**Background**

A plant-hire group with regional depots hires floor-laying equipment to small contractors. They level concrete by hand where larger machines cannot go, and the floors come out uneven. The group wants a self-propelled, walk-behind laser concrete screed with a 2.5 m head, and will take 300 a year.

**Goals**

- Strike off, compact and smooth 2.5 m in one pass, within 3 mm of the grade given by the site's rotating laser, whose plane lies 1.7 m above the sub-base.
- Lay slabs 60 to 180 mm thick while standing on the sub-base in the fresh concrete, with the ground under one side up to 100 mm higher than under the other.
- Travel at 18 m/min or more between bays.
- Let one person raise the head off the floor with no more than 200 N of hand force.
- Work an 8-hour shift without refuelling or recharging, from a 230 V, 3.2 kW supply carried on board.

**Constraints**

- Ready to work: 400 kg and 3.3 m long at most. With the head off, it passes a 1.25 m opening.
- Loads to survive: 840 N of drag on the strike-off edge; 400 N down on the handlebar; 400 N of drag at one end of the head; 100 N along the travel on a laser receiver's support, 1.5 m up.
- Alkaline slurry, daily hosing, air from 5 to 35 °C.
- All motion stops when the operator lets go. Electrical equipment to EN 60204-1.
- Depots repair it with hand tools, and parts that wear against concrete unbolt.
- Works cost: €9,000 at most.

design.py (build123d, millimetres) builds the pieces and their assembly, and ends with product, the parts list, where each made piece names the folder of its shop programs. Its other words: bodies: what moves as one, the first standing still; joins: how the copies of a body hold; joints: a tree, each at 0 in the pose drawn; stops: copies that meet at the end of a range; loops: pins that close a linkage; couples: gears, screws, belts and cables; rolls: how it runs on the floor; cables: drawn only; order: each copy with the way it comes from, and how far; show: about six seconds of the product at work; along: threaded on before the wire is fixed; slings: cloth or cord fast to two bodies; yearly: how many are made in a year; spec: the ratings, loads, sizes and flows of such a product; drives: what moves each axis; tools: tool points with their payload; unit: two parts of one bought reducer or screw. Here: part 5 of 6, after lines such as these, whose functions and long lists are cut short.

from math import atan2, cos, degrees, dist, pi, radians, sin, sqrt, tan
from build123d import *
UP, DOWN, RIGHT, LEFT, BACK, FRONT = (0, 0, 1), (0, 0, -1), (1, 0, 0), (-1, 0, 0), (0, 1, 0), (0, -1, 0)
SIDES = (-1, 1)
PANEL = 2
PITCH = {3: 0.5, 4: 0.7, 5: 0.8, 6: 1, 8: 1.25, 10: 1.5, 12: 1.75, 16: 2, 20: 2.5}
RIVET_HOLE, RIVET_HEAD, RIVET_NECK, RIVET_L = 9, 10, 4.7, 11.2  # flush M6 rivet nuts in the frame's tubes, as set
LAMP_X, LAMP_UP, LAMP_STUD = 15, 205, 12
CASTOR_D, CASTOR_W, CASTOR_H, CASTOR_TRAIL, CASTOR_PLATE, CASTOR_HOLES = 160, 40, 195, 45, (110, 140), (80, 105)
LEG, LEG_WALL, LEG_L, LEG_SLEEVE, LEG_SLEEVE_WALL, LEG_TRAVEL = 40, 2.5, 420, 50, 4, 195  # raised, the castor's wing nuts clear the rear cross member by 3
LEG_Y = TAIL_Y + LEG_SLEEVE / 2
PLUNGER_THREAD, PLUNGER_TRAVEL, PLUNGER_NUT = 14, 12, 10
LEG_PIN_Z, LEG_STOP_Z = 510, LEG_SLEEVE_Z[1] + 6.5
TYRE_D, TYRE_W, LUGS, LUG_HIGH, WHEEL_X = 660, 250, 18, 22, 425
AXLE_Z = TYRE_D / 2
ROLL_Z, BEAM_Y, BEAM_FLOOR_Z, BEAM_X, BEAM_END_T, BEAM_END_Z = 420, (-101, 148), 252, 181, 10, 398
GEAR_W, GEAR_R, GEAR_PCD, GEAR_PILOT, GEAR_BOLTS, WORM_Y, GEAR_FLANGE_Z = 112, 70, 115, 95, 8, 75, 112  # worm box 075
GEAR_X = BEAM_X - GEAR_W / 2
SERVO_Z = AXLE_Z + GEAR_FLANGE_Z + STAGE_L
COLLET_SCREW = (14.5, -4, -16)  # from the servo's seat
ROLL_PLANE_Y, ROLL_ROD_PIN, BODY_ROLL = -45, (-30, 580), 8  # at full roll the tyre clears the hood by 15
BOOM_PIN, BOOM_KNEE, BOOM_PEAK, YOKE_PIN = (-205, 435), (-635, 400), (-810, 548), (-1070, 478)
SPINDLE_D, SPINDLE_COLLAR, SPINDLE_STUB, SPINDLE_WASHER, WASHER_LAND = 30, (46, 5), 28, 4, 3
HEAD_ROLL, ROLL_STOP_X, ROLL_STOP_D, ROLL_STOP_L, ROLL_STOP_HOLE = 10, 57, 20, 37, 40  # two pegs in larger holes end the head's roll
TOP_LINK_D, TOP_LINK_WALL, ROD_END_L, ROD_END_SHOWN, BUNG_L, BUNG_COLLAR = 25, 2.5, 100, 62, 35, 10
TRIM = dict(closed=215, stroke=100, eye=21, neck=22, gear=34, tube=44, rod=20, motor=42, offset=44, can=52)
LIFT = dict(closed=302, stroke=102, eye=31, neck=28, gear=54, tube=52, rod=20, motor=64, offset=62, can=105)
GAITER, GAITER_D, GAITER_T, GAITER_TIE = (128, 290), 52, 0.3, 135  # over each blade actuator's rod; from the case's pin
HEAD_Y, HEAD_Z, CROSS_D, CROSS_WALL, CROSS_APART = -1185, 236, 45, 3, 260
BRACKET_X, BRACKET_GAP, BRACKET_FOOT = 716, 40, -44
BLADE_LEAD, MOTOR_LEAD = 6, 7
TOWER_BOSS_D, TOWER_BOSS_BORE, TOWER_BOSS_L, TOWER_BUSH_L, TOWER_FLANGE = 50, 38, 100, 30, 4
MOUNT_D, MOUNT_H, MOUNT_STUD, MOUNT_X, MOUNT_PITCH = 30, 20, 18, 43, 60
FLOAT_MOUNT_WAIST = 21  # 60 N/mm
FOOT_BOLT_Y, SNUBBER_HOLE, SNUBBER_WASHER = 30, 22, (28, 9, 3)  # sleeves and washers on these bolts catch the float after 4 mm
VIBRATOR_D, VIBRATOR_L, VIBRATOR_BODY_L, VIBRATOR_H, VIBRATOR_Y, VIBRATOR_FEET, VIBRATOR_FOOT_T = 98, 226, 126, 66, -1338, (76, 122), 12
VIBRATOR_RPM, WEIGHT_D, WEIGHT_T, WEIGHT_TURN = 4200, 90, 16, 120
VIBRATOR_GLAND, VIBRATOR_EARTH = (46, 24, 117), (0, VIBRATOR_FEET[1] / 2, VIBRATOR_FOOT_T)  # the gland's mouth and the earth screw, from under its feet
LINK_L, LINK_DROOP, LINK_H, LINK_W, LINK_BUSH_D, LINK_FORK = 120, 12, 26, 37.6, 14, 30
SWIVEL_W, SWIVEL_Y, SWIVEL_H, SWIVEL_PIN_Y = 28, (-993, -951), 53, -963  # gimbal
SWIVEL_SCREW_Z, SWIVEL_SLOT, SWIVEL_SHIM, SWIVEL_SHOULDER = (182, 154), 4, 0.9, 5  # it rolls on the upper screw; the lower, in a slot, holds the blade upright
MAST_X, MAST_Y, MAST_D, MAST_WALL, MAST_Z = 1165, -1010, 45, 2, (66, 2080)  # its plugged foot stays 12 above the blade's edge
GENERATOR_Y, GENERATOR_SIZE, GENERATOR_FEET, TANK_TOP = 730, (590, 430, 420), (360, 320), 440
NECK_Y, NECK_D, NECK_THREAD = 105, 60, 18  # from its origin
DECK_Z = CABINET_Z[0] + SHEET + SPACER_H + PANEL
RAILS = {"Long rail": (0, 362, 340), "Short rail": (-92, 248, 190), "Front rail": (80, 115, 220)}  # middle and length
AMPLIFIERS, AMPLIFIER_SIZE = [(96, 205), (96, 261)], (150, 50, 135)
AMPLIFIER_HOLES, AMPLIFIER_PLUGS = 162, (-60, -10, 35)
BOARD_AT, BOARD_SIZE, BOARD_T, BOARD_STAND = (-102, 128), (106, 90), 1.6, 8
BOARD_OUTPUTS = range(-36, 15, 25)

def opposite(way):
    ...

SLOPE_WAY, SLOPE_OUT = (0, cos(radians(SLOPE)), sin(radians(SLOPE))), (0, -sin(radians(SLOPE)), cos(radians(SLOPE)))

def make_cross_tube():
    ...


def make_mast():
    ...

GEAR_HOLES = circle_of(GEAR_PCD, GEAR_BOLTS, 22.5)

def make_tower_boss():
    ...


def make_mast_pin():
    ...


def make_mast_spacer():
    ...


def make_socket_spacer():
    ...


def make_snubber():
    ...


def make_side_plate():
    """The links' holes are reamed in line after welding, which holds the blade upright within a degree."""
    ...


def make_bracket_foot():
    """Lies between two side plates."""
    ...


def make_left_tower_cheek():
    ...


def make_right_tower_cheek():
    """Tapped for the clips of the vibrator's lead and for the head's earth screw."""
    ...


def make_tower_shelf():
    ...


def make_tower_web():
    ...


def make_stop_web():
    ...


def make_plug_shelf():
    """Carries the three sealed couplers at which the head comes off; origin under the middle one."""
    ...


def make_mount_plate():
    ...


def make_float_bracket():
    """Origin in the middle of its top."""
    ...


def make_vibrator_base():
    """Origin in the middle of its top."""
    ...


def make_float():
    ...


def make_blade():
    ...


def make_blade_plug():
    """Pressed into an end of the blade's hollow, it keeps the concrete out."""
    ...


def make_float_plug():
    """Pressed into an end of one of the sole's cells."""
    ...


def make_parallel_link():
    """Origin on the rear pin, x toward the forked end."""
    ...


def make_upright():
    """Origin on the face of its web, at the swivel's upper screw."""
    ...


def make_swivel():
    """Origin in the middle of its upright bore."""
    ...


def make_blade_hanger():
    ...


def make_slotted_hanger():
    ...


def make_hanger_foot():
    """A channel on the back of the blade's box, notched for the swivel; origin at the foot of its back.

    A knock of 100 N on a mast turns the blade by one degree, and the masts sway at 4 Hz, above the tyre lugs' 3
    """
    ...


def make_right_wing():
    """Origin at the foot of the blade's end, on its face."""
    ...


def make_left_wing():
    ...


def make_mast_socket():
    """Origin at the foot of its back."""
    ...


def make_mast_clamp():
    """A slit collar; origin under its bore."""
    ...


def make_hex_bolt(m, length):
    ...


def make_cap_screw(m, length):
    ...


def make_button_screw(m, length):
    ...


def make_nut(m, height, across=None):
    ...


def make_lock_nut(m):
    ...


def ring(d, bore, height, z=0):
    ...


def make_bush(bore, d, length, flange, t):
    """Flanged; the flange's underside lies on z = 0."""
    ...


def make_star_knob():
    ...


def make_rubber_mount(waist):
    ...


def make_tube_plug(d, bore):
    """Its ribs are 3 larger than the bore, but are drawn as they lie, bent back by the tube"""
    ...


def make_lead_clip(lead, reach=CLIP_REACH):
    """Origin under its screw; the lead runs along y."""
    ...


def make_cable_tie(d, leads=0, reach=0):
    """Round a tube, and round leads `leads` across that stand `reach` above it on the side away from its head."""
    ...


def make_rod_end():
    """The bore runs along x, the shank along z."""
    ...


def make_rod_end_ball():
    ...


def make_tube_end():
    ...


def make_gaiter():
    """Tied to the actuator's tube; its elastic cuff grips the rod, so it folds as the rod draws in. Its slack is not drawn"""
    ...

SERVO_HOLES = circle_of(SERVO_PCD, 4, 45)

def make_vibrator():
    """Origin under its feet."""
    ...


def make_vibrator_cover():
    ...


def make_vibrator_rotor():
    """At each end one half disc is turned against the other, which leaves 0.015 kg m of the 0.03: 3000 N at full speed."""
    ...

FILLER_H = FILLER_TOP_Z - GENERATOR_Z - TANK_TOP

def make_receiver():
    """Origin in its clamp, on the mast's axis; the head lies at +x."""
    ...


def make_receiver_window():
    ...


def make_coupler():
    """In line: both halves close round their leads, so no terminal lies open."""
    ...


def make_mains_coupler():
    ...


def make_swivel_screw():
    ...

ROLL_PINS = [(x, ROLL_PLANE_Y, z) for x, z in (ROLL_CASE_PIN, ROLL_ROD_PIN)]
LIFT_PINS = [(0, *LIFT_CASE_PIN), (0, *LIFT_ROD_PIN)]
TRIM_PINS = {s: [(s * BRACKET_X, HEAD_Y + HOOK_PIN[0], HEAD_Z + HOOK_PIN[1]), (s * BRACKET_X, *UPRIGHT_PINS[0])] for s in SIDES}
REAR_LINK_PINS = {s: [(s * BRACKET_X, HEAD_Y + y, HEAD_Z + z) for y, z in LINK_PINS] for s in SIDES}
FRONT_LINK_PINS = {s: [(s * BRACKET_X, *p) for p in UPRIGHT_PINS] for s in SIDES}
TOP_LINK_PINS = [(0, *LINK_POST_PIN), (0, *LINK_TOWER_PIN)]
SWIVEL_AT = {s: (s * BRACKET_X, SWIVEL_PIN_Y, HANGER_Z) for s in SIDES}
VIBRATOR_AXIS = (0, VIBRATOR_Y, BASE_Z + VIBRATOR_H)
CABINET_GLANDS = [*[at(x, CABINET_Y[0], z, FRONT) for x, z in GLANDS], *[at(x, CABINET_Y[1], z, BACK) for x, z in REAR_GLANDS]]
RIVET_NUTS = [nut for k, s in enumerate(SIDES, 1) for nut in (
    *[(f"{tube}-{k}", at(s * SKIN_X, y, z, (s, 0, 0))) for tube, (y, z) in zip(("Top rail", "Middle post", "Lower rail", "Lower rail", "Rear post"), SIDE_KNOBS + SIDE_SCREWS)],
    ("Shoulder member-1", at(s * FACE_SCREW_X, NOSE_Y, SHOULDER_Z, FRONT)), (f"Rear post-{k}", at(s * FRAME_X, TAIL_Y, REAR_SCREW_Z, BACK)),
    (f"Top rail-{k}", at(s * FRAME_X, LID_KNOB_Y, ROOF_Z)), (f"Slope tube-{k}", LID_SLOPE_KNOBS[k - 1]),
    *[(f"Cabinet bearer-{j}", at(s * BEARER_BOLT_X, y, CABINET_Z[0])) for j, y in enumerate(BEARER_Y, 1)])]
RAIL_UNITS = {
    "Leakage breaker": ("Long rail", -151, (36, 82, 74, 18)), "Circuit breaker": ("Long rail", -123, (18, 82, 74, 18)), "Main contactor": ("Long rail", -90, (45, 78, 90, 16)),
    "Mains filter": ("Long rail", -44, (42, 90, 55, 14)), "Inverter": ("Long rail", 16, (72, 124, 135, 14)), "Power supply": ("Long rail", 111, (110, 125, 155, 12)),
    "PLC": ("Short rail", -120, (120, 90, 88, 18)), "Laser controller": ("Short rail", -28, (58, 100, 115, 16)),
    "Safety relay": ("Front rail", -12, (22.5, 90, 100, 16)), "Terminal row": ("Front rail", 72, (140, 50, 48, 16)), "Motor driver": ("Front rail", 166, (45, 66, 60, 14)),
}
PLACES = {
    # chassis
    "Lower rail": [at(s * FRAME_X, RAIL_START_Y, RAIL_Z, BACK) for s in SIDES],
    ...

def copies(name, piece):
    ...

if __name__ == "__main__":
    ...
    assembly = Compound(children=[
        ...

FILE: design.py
        *copies("Post tube end", make_tube_end()),  # Post tube end
        *copies("Tower rod end", make_rod_end()),  # Tower rod end
        *copies("Tower tube end", make_tube_end()),  # Tower tube end
        *copies("Post jam nut", make_nut(16, 8)),  # Post jam nut
        *copies("Tower jam nut", make_nut(16, 8)),  # Tower jam nut
        *copies("Link tie", make_cable_tie(TOP_LINK_D, 31, 8.2)),  # Link tie
        *copies("Post rod end ball", make_rod_end_ball()),  # Post rod end ball
        *copies("Tower rod end ball", make_rod_end_ball()),  # Tower rod end ball
        *copies("Cross tube", make_cross_tube()),  # Cross tube
        *copies("Side plate", make_side_plate()),  # Side plate
        *copies("Bracket foot", make_bracket_foot()),  # Bracket foot
        *copies("Left tower cheek", make_left_tower_cheek()),  # Left tower cheek
        *copies("Right tower cheek", make_right_tower_cheek()),  # Right tower cheek
        *copies("Tower shelf", make_tower_shelf()),  # Tower shelf
        *copies("Tower web", make_tower_web()),  # Tower web
        *copies("Stop web", make_stop_web()),  # Stop web
        *copies("Tower bush", make_bush(SPINDLE_D, TOWER_BOSS_BORE, TOWER_BUSH_L, 46, TOWER_FLANGE)),  # Tower bush
        *copies("Tower boss", make_tower_boss()),  # Tower boss
        *copies("Plug shelf", make_plug_shelf()),  # Plug shelf
        *copies("Head power connector", make_coupler()),  # Head power connector
        *copies("Head mains connector", make_mains_coupler()),  # Head mains connector
        *copies("Head port nut", make_nut(20, 5, 26)),  # Head port nut
        *copies("Lead clip", make_lead_clip(BLADE_LEAD)),  # Lead clip
        *copies("Motor lead clip", make_lead_clip(MOTOR_LEAD)),  # Motor lead clip
        *copies("Clip screw", make_cap_screw(5, 8)),  # Clip screw
        *copies("Tube tie", make_cable_tie(CROSS_D, 14, 6.2)),  # Tube tie
        *copies("Gaiter", make_gaiter()),  # Gaiter
        *copies("Actuator tie", make_cable_tie(TRIM["tube"] + 2 * GAITER_T)),  # Actuator tie
        *copies("Mount plate", make_mount_plate()),  # Mount plate
        *copies("Foot bolt", make_cap_screw(8, 55)),  # Foot bolt
        *copies("Snubber", make_snubber()),  # Snubber
        *copies("Snubber washer", ring(*SNUBBER_WASHER)),  # Snubber washer
        *copies("Foot nut", make_lock_nut(8)),  # Foot nut
        *copies("Float mount", make_rubber_mount(FLOAT_MOUNT_WAIST)),  # Float mount
        *copies("Upper mount nut", make_lock_nut(8)),  # Upper mount nut
        *copies("Lower mount nut", make_lock_nut(8)),  # Lower mount nut
        *copies("Float bracket", make_float_bracket()),  # Float bracket
        *copies("Float", make_float()),  # Float
        *copies("Float plug", make_float_plug()),  # Float plug
        *copies("Float bolt", make_hex_bolt(8, 20)),  # Float bolt
        *copies("Float nut", make_lock_nut(8)),  # Float nut
        *copies("Vibrator base", make_vibrator_base()),  # Vibrator base
        *copies("Base bolt", make_hex_bolt(8, 20)),  # Base bolt
        *copies("Base nut", make_lock_nut(8)),  # Base nut
        *copies("Vibrator", make_vibrator()),  # Vibrator
        *copies("Vibrator cover", make_vibrator_cover()),  # Vibrator cover
        *copies("Vibrator rotor", make_vibrator_rotor()),  # Vibrator rotor
        *copies("Vibrator bolt", make_cap_screw(8, 30)),  # Vibrator bolt
        *copies("Vibrator nut", make_lock_nut(8)),  # Vibrator nut
        *copies("Parallel link", make_parallel_link()),  # Parallel link
        *copies("Link bush", make_bush(12, LINK_BUSH_D, 9, 20, 1)),  # Link bush
        *copies("Upright", make_upright()),  # Upright
        *copies("Swivel", make_swivel()),  # Swivel
        *copies("Swivel shim", ring(18, 12.1, SWIVEL_SHIM)),  # Swivel shim
        *copies("Swivel screw", make_swivel_screw()),  # Swivel screw
        *copies("Blade hanger", make_blade_hanger()),  # Blade hanger
        *copies("Slotted hanger", make_slotted_hanger()),  # Slotted hanger
        *copies("Hanger foot", make_hanger_foot()),  # Hanger foot
        *copies("Blade", make_blade()),  # Blade
        *copies("Blade plug", make_blade_plug()),  # Blade plug
        *copies("Hanger screw", make_button_screw(8, 55)),  # Hanger screw
        *copies("Hanger spacer", make_socket_spacer()),  # Hanger spacer
        *copies("Hanger nut", make_lock_nut(8)),  # Hanger nut
        *copies("Left wing", make_left_wing()),  # Left wing
        *copies("Right wing", make_right_wing()),  # Right wing
        *copies("Wing screw", make_button_screw(8, 20)),  # Wing screw
        *copies("Wing nut", make_lock_nut(8)),  # Wing nut
        *copies("Mast socket", make_mast_socket()),  # Mast socket
        *copies("Socket spacer", make_socket_spacer()),  # Socket spacer
        *copies("Socket screw", make_button_screw(8, 55)),  # Socket screw
        *copies("Socket nut", make_lock_nut(8)),  # Socket nut
        *copies("Mast clamp", make_mast_clamp()),  # Mast clamp
        *copies("Clamp screw", make_button_screw(6, 16)),  # Clamp screw
        *copies("Clamp knob", make_star_knob()),  # Clamp knob
        *copies("Mast", make_mast()),  # Mast
        *copies("Mast spacer", make_mast_spacer()),  # Mast spacer
        *copies("Mast pin", make_mast_pin()),  # Mast pin
        *copies("Mast nut", make_lock_nut(10)),  # Mast nut
        *copies("Mast plug", make_tube_plug(MAST_D, MAST_D - 2 * MAST_WALL)),  # Mast plug
        *copies("Receiver", make_receiver()),  # Receiver
        *copies("Receiver window", make_receiver_window()),  # Receiver window
        *copies("Receiver knob", make_star_knob()),  # Receiver knob
    ])


# ---------------------------------------------------------------- the product

STEEL, S355, DC01, C45, ALLOY, FREE_CUTTING = "mild steel S235", "structural steel S355", "steel DC01", "steel C45", "alloy steel 42CrMo4", "free-cutting steel 11SMnPb30"
YELLOW, BLACK, GREY, ZINC = "#ecd216 paint", "black paint", "#c9cbc4 paint", "zinc steel"
TRIM_ACTUATOR = "lead screw linear actuator 24 V 4 A, 1000 N, 25 mm/s, stroke 100, self-locking, adjustable end switches, IP65"
ROLL_ACTUATOR = "lead screw linear actuator 24 V 3.5 A, 2000 N, 10 mm/s, stroke 100, self-locking, adjustable end switches, IP65"
LIFT_ACTUATOR = "ball screw linear actuator 24 V 7 A, 20:1, 4500 N, 14 mm/s, stroke 102, self-locking, end switches, IP65"
WHEEL = "wheel with lug tyre 26x10-12 on rim 12x7, 4 x 110"
GEARBOX = "gearbox 300:1, planetary 5:1 on worm box 075 60:1, hollow shaft 28, 300 N m"
SERVO = "AC servo motor 230 V 750 W, 2.39 N m, 3000 rpm, flange 80, with encoder and 24 V brake"
VIBRATOR = "permanent-magnet vibrator motor 3 x 230 V 750 W, 2.8 A, 1.7 N m, for inverter drive, 4200 rpm, 3000 N, adjustable weights, with cable gland, IP65"
GENERATOR = "petrol generator 230 V 3.2 kW, 196 cc, electric and rope start, fused 12 V 9 Ah battery, fused 12 V 8 A outlet, 48 kg dry, with 17 litres of fuel"
RECEIVER = "laser receiver 24 V, 360 degrees, IP67, with clamp for a 45 mm mast"
CASTOR = "swivel castor with 160 mm rubber wheel, bolt holes 105 x 80, 200 kg"
PLUNGER = "spring index plunger M20 x 1.5, short thread, 12 mm pin"


def thread(male, d, start, end, pitch=None, **more):
    """Along the piece's z."""
    return {"male": male, "d": d, "pitch": pitch or PITCH[d], "from": [0, 0, start], "to": [0, 0, end], **more}


def unit(name, material, finish, grams, threads=(), **more):
    return {"bought": name, "material": material, "finish": finish, "grams": grams, **({"threads": list(threads)} if threads else {}), **more}


def made(names, material, finish):
    return {name: {"folder": name.lower().replace(" ", "_"), "material": material, "finish": finish} for name in names}


GEARBOX_THREADS = [*[{"male": False, "d": 8, "pitch": PITCH[8], "from": [s * GEAR_W / 2, y, z], "to": [s * (GEAR_W / 2 - 16), y, z]} for s in SIDES for y, z in GEAR_HOLES],
                   *[{"male": False, "d": 6, "pitch": PITCH[6], "from": [x, WORM_Y + y, SERVO_Z - AXLE_Z], "to": [x, WORM_Y + y, SERVO_Z - AXLE_Z - 15]} for x, y in SERVO_HOLES]]
LAMP_THREAD = {"male": True, "d": LAMP_STUD, "pitch": PITCH[LAMP_STUD], "from": [0, 0, 0], "to": [-18 * v for v in SLOPE_OUT]}
COLLET_THREAD = {"male": False, "d": 5, "pitch": PITCH[5], "from": [COLLET_SCREW[0], 0.75, COLLET_SCREW[2]], "to": [COLLET_SCREW[0], 14, COLLET_SCREW[2]]}
VIBRATOR_THREAD = {"male": False, "d": 4, "pitch": PITCH[4], "from": list(VIBRATOR_EARTH), "to": [*VIBRATOR_EARTH[:2], VIBRATOR_FOOT_T - 10]}
MOUNT_THREADS = [thread(True, 8, 0, -MOUNT_STUD), thread(True, 8, MOUNT_H, MOUNT_H + MOUNT_STUD)]
TANK_THREAD = {"male": True, "d": NECK_D, "pitch": 3, "from": [0, NECK_Y, TANK_TOP + NECK_THREAD], "to": [0, NECK_Y, TANK_TOP]}
FILLER_THREADS = [thread(False, NECK_D, 0, NECK_THREAD, pitch=3), thread(True, NECK_D, FILLER_H, FILLER_H - NECK_THREAD - 4, pitch=3)]
PORT_THREAD = thread(True, 20, 0, -12, pitch=1.5)
PANEL_THREAD = thread(True, 22, 0, -14, pitch=1.5)

PIECES = {
    **made(["Lower rail", "Front post", "Slope tube", "Top rail", "Middle post", "Rear post", "Side rail", "Cross member", "Shoulder member", "Cabinet bearer",
            "Pivot member", "Generator bearer", "Pivot plate", "Boom bracket", "Post cheek", "Post web", "Sensor shelf", "Castor sleeve", "Frame spacer"], STEEL, GREY),
    **made(["Post cap"], S355, GREY),
    **made(["Bulkhead"], DC01, GREY),
    **made(["Left side panel", "Right side panel", "Box hook", "Left side box", "Right side box", "Lid", "Rear panel"], DC01, YELLOW),
    **made(["Cross tube", "Side plate", "Bracket foot", "Left tower cheek", "Right tower cheek", "Tower shelf", "Tower web", "Stop web", "Tower boss", "Plug shelf"], STEEL, YELLOW),
    **made(["Lug", "Left handle arm", "Right handle arm", "Handlebar", "Castor leg", "Castor foot", "Axle trough", "Axle end", "Axle boss", "Roll lever", "Boom tie",
            "Boom boss", "Yoke ear", "Top link", "Mount plate", "Float bracket", "Left wing", "Right wing", "Mast socket"], STEEL, BLACK),
    **made(["Console", "Console ledge", "Cabinet", "Cabinet front", "Cabinet back", "Cabinet lid"], DC01, BLACK),
    **made(["Console gasket", "Cabinet gasket"], "foam", "black rubber"),
    **made(["Blade plug"], "rubber", "grey rubber"),
    **made(["Switch panel"], DC01, GREY),
    **made(["Lifting eye", "Sensor plate", "Hub washer"], STEEL, ZINC),
    **made(["Boom root", "Boom riser", "Boom tip", "Yoke bar", "Roll stop", "Upright", "Blade hanger", "Slotted hanger"], S355, BLACK),
    **made(["Spindle"], ALLOY, BLACK),
    **made(["Post pin", "Freewheel pin"], ALLOY, ZINC),
    **made(["End cap", "Swivel", "Fork pin", "Bracket pin", "Link pin", "Leg pin", "Mast pin", "Top link pin", "Boom pin", "Roll pin"], C45, ZINC),
    **made(["Eye spacer", "Rod end spacer", "Mast spacer", "Deck spacer", "Socket spacer", "Snubber"], FREE_CUTTING, ZINC),
    **made(["Wheel shaft"], ALLOY, "blackened steel"),
    **made(["Bearing sleeve", "Wheel hub"], "ductile iron", BLACK),
    **made(["Float", "Mast"], "aluminium 6063-T6", "aluminium"),
    **made(["Blade", "Parallel link"], "aluminium 6061-T6", "aluminium"),
    **made(["Mast clamp"], "aluminium 6061-T6", "black anodised aluminium"),
    **made(["Vibrator base"], "aluminium 5052-H32", BLACK),
    **made(["Window"], "acrylic", "#2a1012 plastic"),
    **made(["Mounting plate"], "galvanised steel DX51D", ZINC),
    **made(["Relay board"], "FR4", "green"),
    "Frame lug": {"folder": "lug", "material": STEEL, "finish": GREY},
    **made(["Hanger foot"], S355, BLACK),
    **made(["Float plug"], "rubber", "grey rubber"),
    **made(["Thermostat tab"], DC01, GREY),
    "Hanger spacer": {"folder": "socket_spacer", "material": FREE_CUTTING, "finish": ZINC},
    **dict.fromkeys(["Eye bolt", "Arm bolt"], {"bought": "ISO4017 M8x50"}),
    **dict.fromkeys(["Float bolt", "Base bolt"], {"bought": "ISO4017 M8x20"}),
    "Hub screw": {"bought": "ISO4017 M8x16"},
    "Foot bolt": {"bought": "ISO4762 M8x55"},
    **dict.fromkeys(["Clip screw", "Loop screw, thread lock"], {"bought": "ISO4762 M5x8"}),
    "Vibrator bolt": {"bought": "ISO4762 M8x30"},
    "Castor bolt": {"bought": "ISO4017 M10x25"},
    "Sleeve screw": {"bought": "ISO4762 M8x35"},
    "Servo screw": {"bought": "ISO4762 M6x20"},
    "Deck screw": {"bought": "ISO4762 M6x25"},
    **dict.fromkeys(["Cap screw", "Collet screw"], {"bought": "ISO4762 M5x16"}),
    **dict.fromkeys(["Panel screw", "Rear panel screw"], {"bought": "ISO7380 M6x16", "finish": "blackened steel"}),
    "Console screw": {"bought": "ISO7380 M6x12", "finish": "blackened steel"},
    "Clamp screw": {"bought": "ISO7380 M6x16"},
    "Wing screw": {"bought": "ISO7380 M8x20"},
    **dict.fromkeys(["Hanger screw", "Socket screw"], {"bought": "ISO7380 M8x55"}),
    **dict.fromkeys(["Rail screw", "Amplifier screw", "Sensor screw", "Earth screw", "Cabinet lid screw"], {"bought": "ISO7045 M4x8"}),
    "Board screw": {"bought": "ISO7045 M3x6"},
    "Thermostat screw": {"bought": "ISO7045 M3x8"},
    "Thermostat nut": {"bought": "ISO10511 M3"},
    **dict.fromkeys(["Fan screw", "Bay fan screw"], {"bought": "TAPPING 4.8x16"}),
    "Wheel stud": {"bought": "ISO4017 M10x40"},
    "Sensor stud": {"bought": "ROD M6x50"},
    "Sensor nut": {"bought": "ISO4032 M6"},
    "Stud nut": {"bought": "ISO10511 M4"},
    "Lamp nut": {"bought": "ISO4035 M12"},
    "Post jam nut": {"bought": "ISO4035 M16", "finish": "blackened steel"},
    "Tower jam nut": {"bought": "ISO4035 M16 LH", "finish": "blackened steel"},
    **dict.fromkeys(["Eye nut", "Arm nut", "Leg nut", "Generator nut", "Foot nut", "Upper mount nut", "Lower mount nut", "Float nut", "Base nut", "Vibrator nut",
            "Hanger nut", "Wing nut", "Socket nut"], {"bought": "ISO7040 M8"}),
    **dict.fromkeys(["Wheel nut", "Fork nut", "Bracket nut", "Link nut", "Post nut", "Mast nut"], {"bought": "ISO7040 M10"}),
    "Top link nut": {"bought": "ISO7040 M12"},
    "Boom nut": {"bought": "ISO7040 M16"},
    "Roll nut": {"bought": "ISO7040 M20", "finish": "blackened steel"},
    **dict.fromkeys(["Cabinet nut", "Deck nut"], {"bought": "CLINCH M4"}),
    "Loop nut": {"bought": "CLINCH M5"},
    **dict.fromkeys(["Box nut", "Console nut"], {"bought": "CLINCH M6"}),
    "Board standoff": {"bought": "STANDOFF M3x8"},
    **dict.fromkeys(["Face knob", "Box knob"], unit("lobed knob 24 with stud M6x10 and locking patch", "PA6", "black plastic", 8, [thread(True, 6, 0, -10)])),
    **dict.fromkeys(["Panel knob", "Lid knob"], unit("lobed knob 24 with stud M6x16 and locking patch", "PA6", "black plastic", 9, [thread(True, 6, 0, -16)])),
    "Rivet nut": unit("flush rivet nut M6, countersunk head 10, for walls of 1.5 to 3.5", "zinc steel", ZINC, 3.4, [thread(False, 6, -RIVET_NECK, -RIVET_L)]),
    "Lid pad": unit("self-adhesive rubber washer 6.6 x 16 x 2", "rubber", "black rubber", 0.4),
    "Spindle washer": unit("hardened thrust washer 21 x 50 x 4", "steel", "blackened steel", 51),
    "Tower bush": unit("flanged sintered bush 30 x 38 x 30, flange 46 x 4", "sintered bronze", "bronze", 100),
    **dict.fromkeys(["Clamp knob", "Receiver knob"], unit("star knob 40, M8x30 stud, DIN 6336", "PA6", "black plastic", 33, [thread(True, 8, 0, -30)])),
    "Generator mount": unit("rubber buffer mount 30 x 20 M8, two studs 18 mm", "steel and rubber", "black rubber", 48, MOUNT_THREADS),
    "Float mount": unit("waisted rubber mount 30 x 20 M8, two studs 18 mm, 40 Shore A, 60 N/mm", "steel and rubber", "black rubber", 44, MOUNT_THREADS),
    "Snubber washer": unit("extra large washer M8, 9 x 28 x 3, ISO 7094", "mild steel", ZINC, 13),
    "Link bush": unit("flanged plain bush 12 x 14 x 9, flange 20, bronze", "bronze", "bronze", 5),
    "Boom bush": unit("flanged sintered bush ISO 2795, light series, 20 x 24 x 20, flange 28 x 2", "sintered bronze", "bronze", 21),
    "Roll bush": unit("flanged sintered bush 25 x 32 x 20, flange 39 x 3.5", "sintered bronze", "bronze", 52),
    "Bearing outer ring": unit("ball bearing 6007-2RS, 35 x 62 x 14", "bearing steel", "steel", 90),
    "Bearing inner ring": unit("ball bearing 6007-2RS, 35 x 62 x 14", "bearing steel", "steel", 65),
    "Circlip": unit("shaft circlip DIN 471 35 x 1.5, groove 33 x 1.6", "spring steel", "blackened steel", 4),
    "Key": unit("parallel key DIN6885 A 8 x 7 x 90", "steel C45", "steel", 39),
    "Shaft seal": unit("rotary shaft seal 40 x 55 x 7, type AS, nbr", "rubber", "black rubber", 16),
    **dict.fromkeys(["Freewheel nut", "Castor nut"], unit("self-locking wing nut M10, with nylon insert", "zinc steel", ZINC, 34, [thread(False, 10, 0, 13)])),
    "Plunger nut": unit("hexagon weld nut M20 x 1.5", "mild steel S235", GREY, 35, [thread(False, 20, 0, PLUNGER_NUT, pitch=1.5)]),
    "Plunger body": unit(PLUNGER, "zinc steel", ZINC, 75, [thread(True, 20, 0, -PLUNGER_THREAD, pitch=1.5)]),
    "Plunger": unit(PLUNGER, "steel", "black plastic", 60),
    "Mains plug": unit("angled twist-lock mains plug 230 V 16 A with earth, IP44", "PA6", "black plastic", 60),
    "Swivel screw": unit("shoulder screw 12 x 5, M10, 12.9", "alloy steel", "blackened steel", 28, [thread(True, 10, 0, -12)]),
    "Swivel shim": unit("shim pack 12 x 18, about 0.9 thick, picked for 0.1 of play", "steel", "steel", 1),
    "Axle shim": unit("shim pack DIN 988 25 x 35, about 3 thick, picked for 0.4 of end play", "steel", "steel", 11),
    **dict.fromkeys(["Earth washer", "Stud washer"], unit("serrated lock washer M4, DIN 6798 A", "spring steel", ZINC, 0.15)),
    **dict.fromkeys(["Earth lug", "Stud lug"], unit("crimp earth lug for an M4 screw, 2.5 mm2", "copper, tinned", "tin", 0.7)),
    "Earth stud": unit("weld stud M4 x 12, ISO 13918 PT, steel 4.8, copper plated", STEEL, "copper plated steel", 1, [thread(True, 4, 2, 12)]),
    "Lead clip": unit("lined cable clip for a 6 mm lead and an M5 screw", "zinc steel", ZINC, 5),
    "Motor lead clip": unit("lined cable clip for a 7 mm lead and an M5 screw", "zinc steel", ZINC, 5),
    "Loop clip": unit("lined cable clip for a 12 mm bundle and an M5 screw, 15 apart", "zinc steel", ZINC, 7),
    "Gaiter": unit("rod gaiter of coated cloth, 44 x 180, with an elastic cuff for a 20 rod", "fabric", "#17151f fabric", 12, flexible=True),
    "Grommet": unit("slit rubber grommet for a 35 mm hole, 35 x 28, 6 mm panel", "rubber", "black rubber", 7, flexible=True),  # it comes out to let the plugs pass
    "Handlebar grommet": unit("rubber grommet for an 8 mm hole, 8 x 5, 3.5 mm panel", "rubber", "black rubber", 0.3, flexible=True),
    "Mast plug": unit("ribbed tube plug 45, for walls of 1 to 2.5", "LDPE", "black plastic", 9),
    "Link tie": unit("cable tie 4.8 x 200", "PA6", "black plastic", 1, flexible=True),
    "Tube tie": unit("cable tie 4.8 x 200", "PA6", "black plastic", 1, flexible=True),
    "Actuator tie": unit("cable tie 4.8 x 200", "PA6", "white plastic", 1, flexible=True),
    "Grip": unit("handle grip 25 x 125", "rubber", "black rubber", 60),
    "Presence grip": unit("handle grip 25 x 125 with a built-in two-channel presence switch, 2 NO contacts, 24 V", "rubber", "black rubber", 85),
    "Post rod end": unit("rod end M16, male, right-hand, long shank, bore 16, 23.2 kN", "zinc steel", ZINC, 185, [thread(True, 16, ROD_END_L, 32)]),
    "Post rod end ball": unit("rod end M16, male, right-hand, long shank, bore 16, 23.2 kN", "bearing steel", "chrome", 53),
    "Post tube end": unit("weld-in threaded tube end M16, right-hand, for tube 25 x 2.5", "mild steel S235", BLACK, 45, [thread(False, 16, 0, BUNG_L)]),
    "Tower rod end": unit("rod end M16, male, left-hand, long shank, bore 16, 23.2 kN", "zinc steel", ZINC, 185, [thread(True, 16, ROD_END_L, 32, hand="left")]),
    "Tower rod end ball": unit("rod end M16, male, left-hand, long shank, bore 16, 23.2 kN", "bearing steel", "chrome", 53),
    "Tower tube end": unit("weld-in threaded tube end M16, left-hand, for tube 25 x 2.5", "mild steel S235", BLACK, 45, [thread(False, 16, 0, BUNG_L, hand="left")]),
    "Actuator case": unit(TRIM_ACTUATOR, "aluminium", BLACK, 1900),
    "Actuator rod": unit(TRIM_ACTUATOR, "stainless steel 304", "blackened steel", 400),
    "Roll case": unit(ROLL_ACTUATOR, "aluminium", BLACK, 1900),
    "Roll rod": unit(ROLL_ACTUATOR, "stainless steel 304", "blackened steel", 400),
    "Lift case": unit(LIFT_ACTUATOR, "aluminium", "dark grey paint", 3700),
    "Lift rod": unit(LIFT_ACTUATOR, "stainless steel 304", "blackened steel", 600),
    "Tyre": unit(WHEEL, "rubber", "black rubber", 10200),
    "Rim": unit(WHEEL, "aluminium", "aluminium", 3300),
    "Tyre valve": unit(WHEEL, "rubber", "black rubber", 10),
    "Gearbox": unit(GEARBOX, "aluminium", "grey paint", 7400, GEARBOX_THREADS),

    "Gearbox output": unit(GEARBOX, "steel and bronze", "bronze", 2600),
    "Gearbox input": unit(GEARBOX, "steel", "steel", 1000, [COLLET_THREAD]),
    "Servo": unit(SERVO, "aluminium", BLACK, 2500),
    "Servo rotor": unit(SERVO, "steel", "steel", 700),
    "Vibrator": unit(VIBRATOR, "aluminium", "aluminium", 2900, [VIBRATOR_THREAD]),
    "Vibrator cover": unit(VIBRATOR, "stainless steel 304", "stainless steel", 120),
    "Vibrator rotor": unit(VIBRATOR, "steel", "steel", 2600),
    "Generator frame": unit(GENERATOR, "steel", BLACK, 8500),
    "Generator engine": unit(GENERATOR, "aluminium", "aluminium", 17000),
    "Alternator": unit(GENERATOR, "steel", "dark grey paint", 16000),
    "Starter battery": unit(GENERATOR, "PP", "black plastic", 2800),
    "Fuel tank": unit(GENERATOR, "steel", "red paint", 16000, [TANK_THREAD]),
    "Fuel filler": unit("raised fuel filler neck with spill bowl and drain spigot, M60 x 3", "PA6", "black plastic", 210, FILLER_THREADS),
    "Fuel cap": unit("vented fuel cap M60 x 3", "PA6", "black plastic", 90, [thread(False, NECK_D, 0, -NECK_THREAD, pitch=3)]),
    "Work lamp": unit("LED work lamp 24 V 27 W, IP67, hollow stud M12", "aluminium", BLACK, 480, [LAMP_THREAD]),
    "Lamp lens": unit("LED work lamp 24 V 27 W, IP67, hollow stud M12", "PC", "light grey plastic", 18),
    "Receiver": unit(RECEIVER, "aluminium", BLACK, 1100, [{"male": False, "d": 8, "pitch": PITCH[8], "from": [-46, 0, 0], "to": [-MAST_D / 2, 0, 0]}]),
    "Receiver window": unit(RECEIVER, "PC", "#8a1418 plastic", 200),
    "Castor plate": unit(CASTOR, "zinc steel", ZINC, 720),
    "Castor fork": unit(CASTOR, "zinc steel", ZINC, 850),
    "Castor wheel": unit(CASTOR, "rubber", "grey", 700),
    "Long rail": unit("DIN rail 35 x 7.5 x 340", "zinc steel", ZINC, 115),
    "Short rail": unit("DIN rail 35 x 7.5 x 190", "zinc steel", ZINC, 65),
    "Front rail": unit("DIN rail 35 x 7.5 x 220", "zinc steel", ZINC, 75),
    "Leakage breaker": unit("earth-leakage breaker 2-pole 230 V 25 A 30 mA, type F, on DIN rail", "PA6", "white plastic", 210),
    "Circuit breaker": unit("circuit breaker 230 V C16, on DIN rail", "PA6", "white plastic", 110),
    "Main contactor": unit("contactor 4-pole 230 V 40 A, coil 24 V, on DIN rail", "PA6", "grey plastic", 380),
    "Inverter": unit("frequency inverter 230 V to 3 x 230 V, 0.75 kW, 4.2 A, 6.3 A peak, for permanent-magnet motors, with safe torque off, motor overload and short-circuit protection, on DIN rail", "PA6", "dark grey plastic", 950),
    "Motor driver": unit("dual H-bridge motor driver 24 V, 2 x 12 A, with ramps, current limits and enable input, on DIN rail", "PA6", "grey plastic", 170),
    "Mains filter": unit("mains filter 230 V 16 A, on DIN rail", "aluminium", "aluminium", 320),
    "Power supply": unit("switching power supply 230 V to 24 V 960 W, 40 A, on DIN rail", "aluminium", "aluminium", 2400),
    "PLC": unit("PLC controller 24 V, 24 inputs, 24 transistor outputs, 2 pulse outputs, 4 analogue inputs, on DIN rail", "PA6", "light grey plastic", 550),
    "Laser controller": unit("laser grade controller 24 V, two receiver inputs, two 15 A actuator drivers with current limits and enable input, on DIN rail", "PA6", "blue plastic", 700),
    "Safety relay": unit("safety relay 24 V, two input channels with cross-fault detection, 4 force-guided NO contacts 6 A and 1 signal output, on DIN rail", "PA6", "yellow plastic", 180),
    "Terminal row": unit("terminal row: feed blocks 10 mm2, 57 A, and 19 ways of 4 mm2 with fuse holders, on DIN rail", "PA6", "grey plastic", 330),
    "Servo amplifier": unit("servo amplifier 230 V 750 W, 4.5 A, 13.5 A peak, with brake output and two-channel safe torque off", "aluminium", "dark grey plastic", 1100),
    "Fan": unit("axial fan 80 x 80 x 25, 24 V 2.4 W", "PBT-GF30", "black plastic", 75),
    "Bay fan": unit("axial fan 220 x 51, 12 V 75 W, 900 m3/h, IP55", "PBT-GF30", "black plastic", 900),
    "Thermostat": unit("half-inch snap-disc thermostat with fixed bracket, 70 C, normally open, 10 A", "phenolic", "black plastic", 6),
    "Fan guard": unit("filter guard with mat for an 80 mm fan, IP54", "ABS", "black plastic", 30),
    "Twin gland": unit("cable gland M20 x 1.5 with a two-hole insert, nylon, IP68", "PA6", "light grey plastic", 14, [thread(True, 20, 0, -9, pitch=1.5)]),
    **dict.fromkeys(["Cabinet gland", "Handle gland"], unit("cable gland M20 x 1.5, cable 5 to 13 mm, nylon, IP68", "PA6", "light grey plastic", 13, [thread(True, 20, 0,
            -9, pitch=1.5)])),
    "Power connector": unit("circular connector 20 mm, keyed socket with plug, 2 poles, 24 V 15 A, IP67", "zinc", "nickel", 55, [PORT_THREAD]),
    "Signal connector": unit("circular connector 20 mm, keyed socket with plug, 4 poles, 24 V 5 A, IP67", "zinc", "nickel", 55, [PORT_THREAD]),
    "Mains connector": unit("circular connector 20 mm, keyed socket with plug, 3 poles and earth, 230 V 10 A, IP67", "PA6", "blue plastic", 35, [PORT_THREAD]),
    "Head power connector": unit("in-line coupler 20 mm with mounting thread, keyed, both halves with sealed backshell and cord grip, 2 poles, 24 V 15 A, IP68", "PA6", "black plastic", 45, [PORT_THREAD]),
    "Head mains connector": unit("in-line coupler 20 mm with mounting thread, keyed, both halves with sealed backshell and cord grip, 3 poles and earth, 230 V 10 A, IP68", "PA6", "white plastic", 65, [PORT_THREAD]),
    **dict.fromkeys(["Port nut", "Head port nut", "Handle gland nut"], unit("gland lock nut M20 x 1.5", "PA6", "light grey plastic", 2, [thread(False, 20, 0, 5, pitch=1.5)])),
    "Switch nut": unit("fixing ring M22 x 1.5", "PA6", "grey plastic", 3, [thread(False, 22, 0, 6, pitch=1.5)]),
    "Stop button": unit("sealed emergency stop button, 22 mm hole, 1 NC and 1 NO contact, 24 V 6 A", "PA6", "red plastic", 60, [PANEL_THREAD]),
    "Signal lamp": unit("signal lamp 22 mm, LED, 24 V", "PC", "green plastic", 18, [PANEL_THREAD]),
    "Speed knob": unit("potentiometer unit 22 mm, 10k, with knob", "PA6", "black plastic", 30, [PANEL_THREAD]),
    "Key switch": unit("sealed key switch, 22 mm hole, off, on and start, 24 V 6 A", "zinc", "black plastic", 58, [PANEL_THREAD]),
    "Rocker switch": unit("sealed rocker switch, cut-out 22 x 37, 24 V 10 A", "PA6", "black plastic", 24),
    "Hour meter": unit("hour meter 52 mm, 24 V", "ABS", "black plastic", 55),
    "Bubble level": unit("bubble level 50 x 16 x 12, self-adhesive", "acrylic", "green plastic", 10),
    "Tilt sensor": unit("two-axis tilt sensor 24 V, 10 degrees, IP67", "aluminium", "light grey paint", 150),
}


def each(*names, side=0):
    """The names of these pieces' copies; with side, only those on the left (-1) or right (1)."""
    return [f"{name}-{k + 1}" for name in names for k, place in enumerate(PLACES[name]) if not side or side * place.position.X > 1]


def some(name, *numbers):
    return [f"{name}-{k}" for k in numbers]


def joined(how, these, those):
    return [[a, b, how] for a in these for b in those]


HANDS = {-1: "left", 1: "right"}
NUMBER = {-1: 1, 1: 2}
HANGERS = {-1: "Blade hanger-1", 1: "Slotted hanger-1"}


def link_body(k):
    """Parallel links 1 to 4, with their bushes."""
    return [f"Parallel link-{k}", *some("Link bush", *range(4 * k - 3, 4 * k + 1))]


BODIES = {
    "axle beam": [*each("Axle trough", "Axle end", "Axle boss", "Roll lever", "Gearbox", "Servo", "Servo screw", "Bearing sleeve", "Sleeve screw", "Bearing outer ring", "End cap", "Cap screw", "Shaft seal"),
                  *each("Roll bush"), "Fork pin-2", "Fork nut-2", *some("Loop clip", 3, 4), "Loop screw, thread lock-2"],
    **{f"{HANDS[s]} wheel": each("Gearbox output", "Bearing inner ring", "Wheel shaft", "Circlip", "Key", "Wheel hub", "Hub washer", "Hub screw", "Freewheel pin", "Freewheel nut", "Wheel stud", "Wheel nut", "Rim", "Tyre", "Tyre valve", side=s) for s in SIDES},
    **{f"{HANDS[s]} servo rotor": each("Gearbox input", "Servo rotor", "Collet screw", side=s) for s in SIDES},
    "roll case": ["Roll case-1"],
    "roll rod": ["Roll rod-1"],
    "boom": [*each("Boom root", "Boom riser", "Boom tip", "Boom tie", "Boom boss", "Boom bush", "Lug"), "Fork pin-3", "Fork nut-3"],
    "lift case": ["Lift case-1"],
    "lift rod": ["Lift rod-1"],
    "post rod end": ["Post rod end-1"],
    "top link": each("Top link", "Post tube end", "Tower tube end", "Post jam nut", "Tower jam nut", "Link tie"),
    "tower rod end": ["Tower rod end-1"],
    "yoke": [*each("Yoke bar", "Yoke ear", "Roll stop", "Spindle", "Spindle washer"), "Roll nut-2", "Boom pin-2", "Boom nut-2"],
    "head": [*each("Cross tube", "Side plate", "Bracket foot", "Left tower cheek", "Right tower cheek", "Tower shelf", "Tower web", "Stop web", "Tower boss", "Tower bush", "Tube tie", "Mount plate", "Foot bolt", "Foot nut", "Float mount",
                   "Upper mount nut", "Lower mount nut", "Float bracket", "Float", "Float plug", "Float bolt", "Float nut", "Vibrator base", "Base bolt", "Base nut", "Vibrator", "Vibrator cover", "Vibrator bolt", "Vibrator nut", "Tower rod end ball",
                   "Snubber", "Snubber washer", "Plug shelf", "Head power connector", "Head mains connector", "Head port nut", "Lead clip", "Motor lead clip", "Clip screw", "Bracket pin", "Bracket nut"),
             *some("Eye spacer", 3, 4, 5, 6), *some("Rod end spacer", 3, 4), *some("Top link pin", 2, 3), *some("Top link nut", 2, 3), *some("Earth washer", 3, 4), *some("Earth lug", 3, 4), *some("Earth screw", 3, 4)],
    "vibrator rotor": ["Vibrator rotor-1"],
    **{name: members for s in SIDES for name, members in {
        f"{HANDS[s]} upper link": link_body(2 * NUMBER[s] - 1),
        f"{HANDS[s]} lower link": link_body(2 * NUMBER[s]),
        f"{HANDS[s]} upright": each("Upright", "Link pin", "Link nut", side=s),
        f"{HANDS[s]} swivel": [*each("Swivel", "Swivel shim", "Swivel screw", side=s), f"Post pin-{NUMBER[s] + 1}", f"Post nut-{NUMBER[s] + 1}"],
        f"{HANDS[s]} blade case": each("Actuator case", "Actuator tie", side=s),
        f"{HANDS[s]} blade rod": each("Actuator rod", "Gaiter", side=s)}.items()},
    "blade": each("Blade", "Blade plug", "Blade hanger", "Slotted hanger", "Hanger foot", "Hanger screw", "Hanger spacer", "Hanger nut", "Left wing", "Right wing", "Wing screw", "Wing nut", "Mast socket", "Socket spacer", "Socket screw", "Socket nut", "Mast clamp", "Clamp screw",
                  "Clamp knob", "Mast", "Mast spacer", "Mast pin", "Mast nut", "Mast plug", "Receiver", "Receiver window", "Receiver knob"),
    "castor leg": each("Castor leg", "Castor foot", "Castor plate", "Castor bolt", "Castor nut", "Leg pin", "Leg nut"),
    "castor fork": ["Castor fork-1"],
    "castor wheel": ["Castor wheel-1"],
    "plunger": ["Plunger-1"],
}
BODIES["chassis"] = [copy for copy in each(*PLACES) if not any(copy in members for members in BODIES.values())]

# All welds are MIG fillets or butts, made in jigs before the powder coat.
# Screws in tapped holes of the axle, the gimbals and the mast clamps get threadlocker, the end caps a liquid gasket, and the castor's bolts epoxy under their heads; none is listed
JOINS = [
    *[j for s in SIDES for j in (
        *joined("weld", each("Lower rail", side=s), [*each("Front post", "Middle post", "Rear post", side=s), "Cross member-1", "Pivot member-1", *each("Generator bearer")]),
        *joined("weld", each("Slope tube", side=s), each("Front post", "Top rail", side=s)),
        *joined("weld", each("Top rail", side=s), [*each("Middle post", "Rear post", side=s), *some("Cross member", 4, 5)]),
        *joined("weld", each("Side rail", side=s), [*each("Front post", "Middle post", side=s), *each("Cabinet bearer")]),
        *joined("weld", each("Front post", side=s), ["Cross member-2", "Shoulder member-1"]),
        *joined("weld", each("Rear post", side=s), ["Cross member-3"]),
        *joined("weld", each("Frame spacer", side=s)[:2], each("Top rail", side=s)), *joined("weld", each("Frame spacer", side=s)[2:], each("Rear post", side=s)),
        *joined("weld", each("Boom riser", side=s), each("Boom root", "Boom tip", side=s)),
        *joined("weld", each("Boom root", side=s), ["Boom boss-1", "Boom tie-1"]),
        *joined("weld", each("Boom tip", side=s), ["Boom boss-2", "Boom tie-2"]),
        *joined("weld", each("Bracket foot", side=s), each("Side plate", side=s)),
        *joined("press", each("Bearing outer ring", side=s), each("Bearing sleeve", side=s)),
        *joined("press", each("Bearing inner ring", "Key", side=s), each("Wheel shaft", side=s)),
        *joined("snap", each("Circlip", side=s), each("Wheel shaft", side=s)),
        *joined("press", each("Shaft seal", side=s), each("End cap", side=s)),
        *joined("clamp", each("Servo rotor", side=s), each("Gearbox input", side=s)),
        *joined("clamp", each("Mast clamp", side=s), each("Mast", side=s)),
        *joined("press", each("Mast plug", side=s), each("Mast", side=s)),
        *joined("press", each("Box nut", side=s)[:2], [f"{HANDS[s].title()} side panel-1"]), *joined("press", each("Box nut", side=s)[2:], [f"{HANDS[s].title()} side box-1"]),
        *joined("weld", each("Box hook", side=s), [f"{HANDS[s].title()} side panel-1"]),
        *joined("weld", each("Console ledge", side=s), ["Console-1", f"{HANDS[s].title()} handle arm-1"]),
        *joined("weld", [HANGERS[s]], each("Hanger foot", side=s)),
        *joined("tie", each("Actuator tie", side=s), each("Actuator case", "Gaiter", side=s)),
        *joined("press", each("Gaiter", side=s), each("Actuator rod", side=s)))],
    ["Pivot plate-1", "Cross member-2", "weld"], ["Pivot plate-2", "Pivot member-1", "weld"],
    *joined("weld", ["Boom bracket-1"], ["Cross member-2", "Pivot plate-1", *each("Post cheek", "Post web")]),
    *joined("weld", each("Post cheek"), ["Post web-1", "Post cap-1", "Shoulder member-1"]),
    *joined("weld", each("Frame lug"), ["Side rail-2"]), ["Sensor shelf-1", "Side rail-1", "weld"],
    *joined("weld", ["Castor sleeve-1"], some("Cross member", 1, 3)), ["Plunger nut-1", "Castor sleeve-1", "weld"], ["Castor leg-1", "Castor foot-1", "weld"],
    *joined("weld", each("Left handle arm", "Right handle arm"), ["Console-1", "Handlebar-1"]),
    *joined("weld", ["Axle trough-1"], each("Axle end", "Axle boss")), *joined("weld", each("Roll lever"), ["Axle boss-1"]),
    *joined("weld", each("Lug"), ["Boom tie-1"]), *joined("weld", each("Spindle", "Yoke ear", "Roll stop"), ["Yoke bar-1"]),
    *joined("weld", each("Post tube end", "Tower tube end"), ["Top link-1"]),
    *joined("weld", each("Cross tube"), each("Side plate", "Left tower cheek", "Right tower cheek")),
    *joined("weld", each("Tower shelf", "Tower web", "Stop web"), each("Left tower cheek", "Right tower cheek")),
    *joined("weld", each("Tower web", "Stop web"), ["Tower shelf-1", "Tower boss-1"]),
    ["Plug shelf-1", "Tower web-1", "weld"], *joined("weld", each("Middle post"), ["Bulkhead-1"]), ["Thermostat tab-1", "Cross member-4", "weld"],
    *joined("weld", each("Cabinet front", "Cabinet back"), ["Cabinet-1"]), ["Earth stud-1", "Cabinet front-1", "weld"], ["Earth stud-2", "Cabinet lid-1", "weld"],
    ["Cabinet gasket-1", "Cabinet-1", "glue"], ["Console gasket-1", "Console-1", "glue"], *joined("press", each("Blade plug"), ["Blade-1"]), *joined("press", each("Float plug"), ["Float-1"]),
    *joined("press", each("Roll bush"), ["Axle boss-1"]), *joined("press", each("Tower bush"), ["Tower boss-1"]),
    *joined("press", some("Boom bush", 1, 2), ["Boom boss-1"]), *joined("press", some("Boom bush", 3, 4), ["Boom boss-2"]),
    *[j for k in range(1, 5) for j in joined("press", link_body(k)[1:], link_body(k)[:1])],
    *joined("press", each("Console nut"), ["Console-1"]), *joined("press", each("Board standoff", "Deck nut"), ["Mounting plate-1"]), *joined("press", each("Cabinet nut"), ["Cabinet-1"]),
    ["Loop nut-1", "Cabinet front-1", "press"],
    *[[f"Rivet nut-{k}", tube, "crimp"] for k, (tube, _) in enumerate(RIVET_NUTS, 1)], *joined("glue", each("Lid pad"), ["Lid-1"]),
    *joined("glue", each("Grip", "Presence grip"), ["Handlebar-1"]), ["Window-1", "Left side box-1", "glue"], ["Bubble level-1", "Switch panel-1", "glue"],
    *joined("snap", each("Rocker switch", "Hour meter"), ["Switch panel-1"]), ["Grommet-1", "Post web-1", "snap"], ["Handlebar grommet-1", "Handlebar-1", "snap"],
    *[[f"{name}-1", f"{rail}-1", "snap"] for name, (rail, _, _) in RAIL_UNITS.items()],
    *joined("tie", each("Tube tie"), ["Cross tube-1"]), *joined("tie", each("Link tie"), ["Top link-1"]),
    ["Mains plug-1", "Generator frame-1", "press"],  # it is pushed in and then locked by a twist
]


def joint(name, kind, on, moves, point, axis, limits=None, **more):
    return {"name": name, "type": kind, "on": on, "moves": moves, "at": list(point), "axis": list(axis), **({"range": limits} if limits else {}), **more}


def heading(a, b):
    return tuple((q - p) / dist(a, b) for p, q in zip(a, b))


def stroke(actuator, pins):
    return [round(actuator["closed"] - dist(*pins), 1), round(actuator["closed"] + actuator["stroke"] - dist(*pins), 1)]


def roll_travel(angle):
    """How far the roll actuator runs out when the axle beam is turned against the body."""
    rod_pin = Vector(ROLL_PINS[1]).rotate(Axis((0, 0, 0), BACK), angle) - Vector(0, 0, ROLL_Z).rotate(Axis((0, 0, 0), BACK), angle) + (0, 0, ROLL_Z)
    return round(dist(ROLL_PINS[0], tuple(rod_pin)) - dist(*ROLL_PINS), 1)


TURNBUCKLE_TURNS = 6

JOINTS = [
    joint("body roll", "hinge", "axle beam", "chassis", (0, 0, ROLL_Z), BACK, [-BODY_ROLL, BODY_ROLL]),
    joint("roll case swing", "hinge", "chassis", "roll case", ROLL_PINS[0], BACK),
    joint("roll actuator", "slide", "roll case", "roll rod", ROLL_PINS[0], heading(*ROLL_PINS), [roll_travel(BODY_ROLL), roll_travel(-BODY_ROLL)]),  # its end switches are set to this
    *[joint(f"{HANDS[s]} wheel", "hinge", "axle beam", f"{HANDS[s]} wheel", (s * WHEEL_X, 0, AXLE_Z), RIGHT) for s in SIDES],
    *[joint(f"{HANDS[s]} servo", "hinge", "axle beam", f"{HANDS[s]} servo rotor", (s * GEAR_X, WORM_Y, SERVO_Z), UP) for s in SIDES],
    joint("boom", "hinge", "chassis", "boom", (0, *BOOM_PIN), LEFT),
    joint("lift case swing", "hinge", "chassis", "lift case", LIFT_PINS[0], RIGHT),
    joint("boom lift", "slide", "lift case", "lift rod", LIFT_PINS[0], heading(*LIFT_PINS), stroke(LIFT, LIFT_PINS)),
    joint("head pitch", "hinge", "boom", "yoke", (0, *YOKE_PIN), RIGHT),
    joint("head roll", "hinge", "yoke", "head", (0, *YOKE_PIN), BACK, [-HEAD_ROLL, HEAD_ROLL], holds_by="load"),
    joint("top link swing", "ball", "chassis", "post rod end", TOP_LINK_PINS[0], heading(*TOP_LINK_PINS)),
    joint("turnbuckle", "screw", "post rod end", "top link", TOP_LINK_PINS[0], heading(*TOP_LINK_PINS), [-360 * TURNBUCKLE_TURNS, 360 * TURNBUCKLE_TURNS], pitch=PITCH[16], holds_by=["Post jam nut-1", "Post tube end-1"]),
    joint("tower thread", "screw", "top link", "tower rod end", TOP_LINK_PINS[1], heading(*TOP_LINK_PINS), pitch=-PITCH[16], holds_by=["Tower jam nut-1", "Tower tube end-1"]),
    joint("vibrator", "hinge", "head", "vibrator rotor", VIBRATOR_AXIS, RIGHT),
    *[j for s, hand in HANDS.items() for j in (
        joint(f"{hand} upper link", "hinge", "head", f"{hand} upper link", REAR_LINK_PINS[s][0], RIGHT),
        joint(f"{hand} lower link", "hinge", "head", f"{hand} lower link", REAR_LINK_PINS[s][1], RIGHT),
        joint(f"{hand} upright", "hinge", f"{hand} upper link", f"{hand} upright", FRONT_LINK_PINS[s][0], RIGHT),
        joint(f"{hand} case swing", "hinge", "head", f"{hand} blade case", TRIM_PINS[s][0], RIGHT),
        joint(f"{hand} blade lift", "slide", f"{hand} blade case", f"{hand} blade rod", TRIM_PINS[s][0], heading(*TRIM_PINS[s]), stroke(TRIM, TRIM_PINS[s])))],
    joint("blade roll", "hinge", "left upright", "left swivel", (-BRACKET_X, SWIVEL_Y[0], SWIVEL_SCREW_Z[0]), BACK),
    joint("blade yaw", "hinge", "left swivel", "blade", SWIVEL_AT[-1], UP),
    joint("blade slot", "turn-slide", "blade", "right swivel", SWIVEL_AT[1], RIGHT, about=UP),
    joint("plunger", "slide", "chassis", "plunger", (0, LEG_Y, LEG_PIN_Z), RIGHT, [0, PLUNGER_TRAVEL]),
    joint("castor lift", "slide", "chassis", "castor leg", (0, LEG_Y, LEG_PIN_Z), UP, [0, LEG_TRAVEL], after={"plunger": PLUNGER_TRAVEL}, holds_by=["Plunger-1", "Castor leg-1"]),
    joint("castor swivel", "hinge", "castor leg", "castor fork", (0, LEG_Y, CASTOR_H), UP),
    joint("castor wheel", "hinge", "castor fork", "castor wheel", (0, LEG_Y - CASTOR_TRAIL, CASTOR_D / 2), RIGHT),
]

LOOPS = [
    {"between": ["roll rod", "axle beam"], "at": ROLL_PINS[1], "axis": BACK},
    {"between": ["lift rod", "boom"], "at": LIFT_PINS[1], "axis": RIGHT},
    {"between": ["tower rod end", "head"], "at": TOP_LINK_PINS[1], "axis": RIGHT, "type": "ball"},
    *[loop for s, hand in HANDS.items() for loop in ({"between": [f"{hand} lower link", f"{hand} upright"], "at": FRONT_LINK_PINS[s][1], "axis": RIGHT},
                                                     {"between": [f"{hand} blade rod", f"{hand} upright"], "at": TRIM_PINS[s][1], "axis": RIGHT})],
    # one shoulder screw; two points on its axis keep the swivel square to its upright
    *[{"between": ["right upright", "right swivel"], "at": (BRACKET_X, y, SWIVEL_SCREW_Z[0]), "axis": BACK} for y in (SWIVEL_Y[0] - SWIVEL_SHOULDER - SWIVEL_SHIM, SWIVEL_Y[0] + 10)],
]

DRIVES = [
    # 2.39 N m x 300 at 53 % gives 380 N m; the worm box bears 300, and the amplifier limits the peak to 450
    *[{"joint": f"{hand} wheel", "by": [f"Servo-{NUMBER[s]}", f"Servo rotor-{NUMBER[s]}"], "rated": 300, "peak": 450, "speed": 60, "brake": True} for s, hand in HANDS.items()],
    {"joint": "roll actuator", "by": ["Roll case-1", "Roll rod-1"], "rated": 2000, "peak": 2000, "speed": 10, "brake": True},
    {"joint": "boom lift", "by": ["Lift case-1", "Lift rod-1"], "rated": 4500, "peak": 4500, "speed": 14, "brake": True},
    *[{"joint": f"{hand} blade lift", "by": each("Actuator case", "Actuator rod", side=s), "rated": 1000, "peak": 1000, "speed": 25, "brake": True} for s, hand in HANDS.items()],
    # 750 W at 4200 rpm; the inverter gives half as much again for the run-up
    {"joint": "vibrator", "by": ["Vibrator-1", "Vibrator rotor-1"], "rated": 1.7, "peak": 2.55, "speed": 6 * VIBRATOR_RPM},
]


# Supply rails
#   230 V, 14 A from the generator: leakage breaker, circuit breaker, then the power supply and, through the main contactor, the drives. All at their rated loads take 3 kW.
#   230 V drives: mains filter to two servo amplifiers (4.5 A, 13.5 A peak each) and to the inverter, which feeds the vibrator (2.8 A, 4.2 A peak) and trips on its overload.
#   Earth runs with every 230 V lead, to the motors' cases; the mounting plate, the cabinet, its lid, the frame and the head each have an earth screw or stud of their own.
#   24 V, 40 A from the power supply to the fused terminal row: PLC, safety relay, panel, tilt sensor, cabinet fans, receivers and the contactor's coil (2.6 A).
#   24 V power, through the main contactor's fourth pole: laser controller (limited to 2 x 6 A), motor driver (10 A + 6 A) and relay board (2.3 A).
#   With every driver at its limit the supply gives 33 A; with all four actuators running at full load, 24 A.
#   12 V from the generator's own fused battery: the key switch, by way of the terminal row and the engine lead, works the starter.
#   12 V, 8 A from the generator's fused outlet: the bay fan (6.3 A), with no switch, so that it runs whenever the engine does.
# Loads, their drivers and cables
#   Wheel servo: servo amplifier; its brake: relay board, through the safety relay; 6 x 0.75 mm2 for both. Encoder: the same amplifier, 3 screened pairs.
#     Both are flexing cable, and cross the body's roll in a clipped service loop.
#   Blade actuators: laser controller, 2 x 1.5 mm2 each. Receivers: laser controller, coiled 4 x 0.34 mm2 each.
#   Boom and roll actuators: motor driver, which ramps them, 2 x 1.5 mm2 each.
#   Vibrator: inverter, 4 x 0.75 mm2, sheathed from the coupler's cord grip to the motor's gland. A bond from the motor's foot earths the head, across the rubber mounts.
#   Lamp: relay board. Cabinet fans: terminal row; the left one blows in, the right one out. 2 x 0.75 mm2 each. Bay fan: 2 x 1.5 mm2.
#   Bay thermostat: straight to the generator's stop terminal and earth, 2 x 0.75 mm2. At 70 C it earths the ignition, whatever the cabinet does.
#   Tilt sensor: PLC, 4 x 0.34 mm2. Switches, speed knob, lamps and hour meter: PLC, by the 40-core panel cable.
#   Presence grip, wired past the PLC: its two contacts go to the safety relay's two channels, by 4 cores inside the handlebar and in the panel cable.
#     Letting go, or a broken or shorted core, drops the relay. Contacts 1 and 2 open both channels of safe torque off at the two amplifiers and the inverter,
#     and the enable inputs of laser controller and motor driver; contacts 3 and 4 cut the two brakes' leads, so the brakes fall. The PLC only reads its signal output.
#   Stop button, wired past the PLC to the terminal row: its NC contact opens the main contactor's coil, which cuts every drive and drops the brakes; its NO contact earths the ignition.

LOOM_R = 30


def cable(d, *stations, finish="black rubber"):
    """stations: (body, point) or (body, point, direction); without a direction the cable runs smoothly through."""
    points = [Vector(s[1]) for s in stations]
    ways = [Vector(s[2]) if len(s) > 2 else (points[min(k + 1, len(points) - 1)] - points[k]).normalized() + (points[k] - points[max(k - 1, 0)]).normalized() for k, s in enumerate(stations)]
    return {"d": d, "finish": finish, "through": [[s[0], [round(v, 1) for v in p], [round(v, 3) for v in way.normalized()]] for s, p, way in zip(stations, points, ways)]}


def on(body, *points):
    """Stations on one body, from points or (point, direction)."""
    return [(body, *p) if len(p) == 2 else (body, p) for p in points]


def coil(body, line, turns, r):
    """A spiral round the spline through `line`; its turns close up toward the end."""
    middle, stations = Edge.make_spline([Vector(p) for p in line]), []
    for k in range(4 * turns + 1):
        share = (k / (4 * turns)) ** 0.72 if k > 8 else k / 8 * (2 / turns) ** 0.72
        frame = Plane(middle @ share, Vector(BACK).cross(middle % share), middle % share)
        x, y = cos(k * pi / 2), sin(k * pi / 2)
        stations.append((body, frame.from_local_coords((r * x, r * y, 0)), frame.y_dir * x - frame.x_dir * y + frame.z_dir * middle.length / turns / (2 * pi * r)))
    return stations


def terminal(name, row, k):
    """On a rail unit: row -1 is the front one; k counts from the left."""
    rail, x, (w, d, h, step) = RAIL_UNITS[name]
    count = int(max(2, w // 14))
    return (x + w * ((k + 0.5) / count - 0.5), RAILS[rail][1] + row * (d - step) / 2, DECK_Z + 0.7 * h - 4), UP


def amplifier_plug(side, k, shift=0):
    """0 mains, 1 motor and encoder, 2 control."""
    x, y = AMPLIFIERS[side > 0]
    return (x + AMPLIFIER_PLUGS[k] + 16 + shift, y - 11, DECK_Z + AMPLIFIER_SIZE[2] + 10), UP


def board_plug(x, y):
    return (BOARD_AT[0] + x, BOARD_AT[1] + y, DECK_Z + BOARD_STAND - PANEL + BOARD_T), UP


def board_output(k):
    """0 lamp, 1 and 2 the wheels' brakes."""
    return board_plug(BOARD_OUTPUTS[k], 37)


def port(place, shift=0):
    """Inside a socket or gland of the cabinet."""
    return tuple((place * Pos(shift, 0, -12)).position), tuple(-Plane(place).z_dir)


def over(a, b, level):
    """Stations in the cabinet from one terminal to another, by the loom at `level`."""
    tops = [Vector(*p[:2], level) + Vector(way[0], way[1]) * (LOOM_R + 5) for p, way in (a, b)]
    run = (tops[1] - tops[0]).normalized()
    r = min(LOOM_R, (tops[1] - tops[0]).length / 2)
    rise, fall = ([(top - Vector(UP) * r, way)] if level - end[0][2] > r + (8 if end[1] == UP else LOOM_R) else [] for end, top, way in zip((a, b), tops, (UP, DOWN)))
    loom = [(tops[0] + run * r, run), (tops[1] - run * r, run)][:1 + ((tops[1] - tops[0]).length > 2 * r + 5)]
    return on("chassis", a, *rise, *loom, *fall, (b[0], opposite(b[1])))


def through_gland(start, k, level, shift=0):
    """From a terminal out through a gland."""
    gland = CABINET_GLANDS[k]
    return [*over(start, port(gland, shift), level), ("chassis", (gland * Pos(shift, 0, 28)).position, Plane(gland).z_dir)]
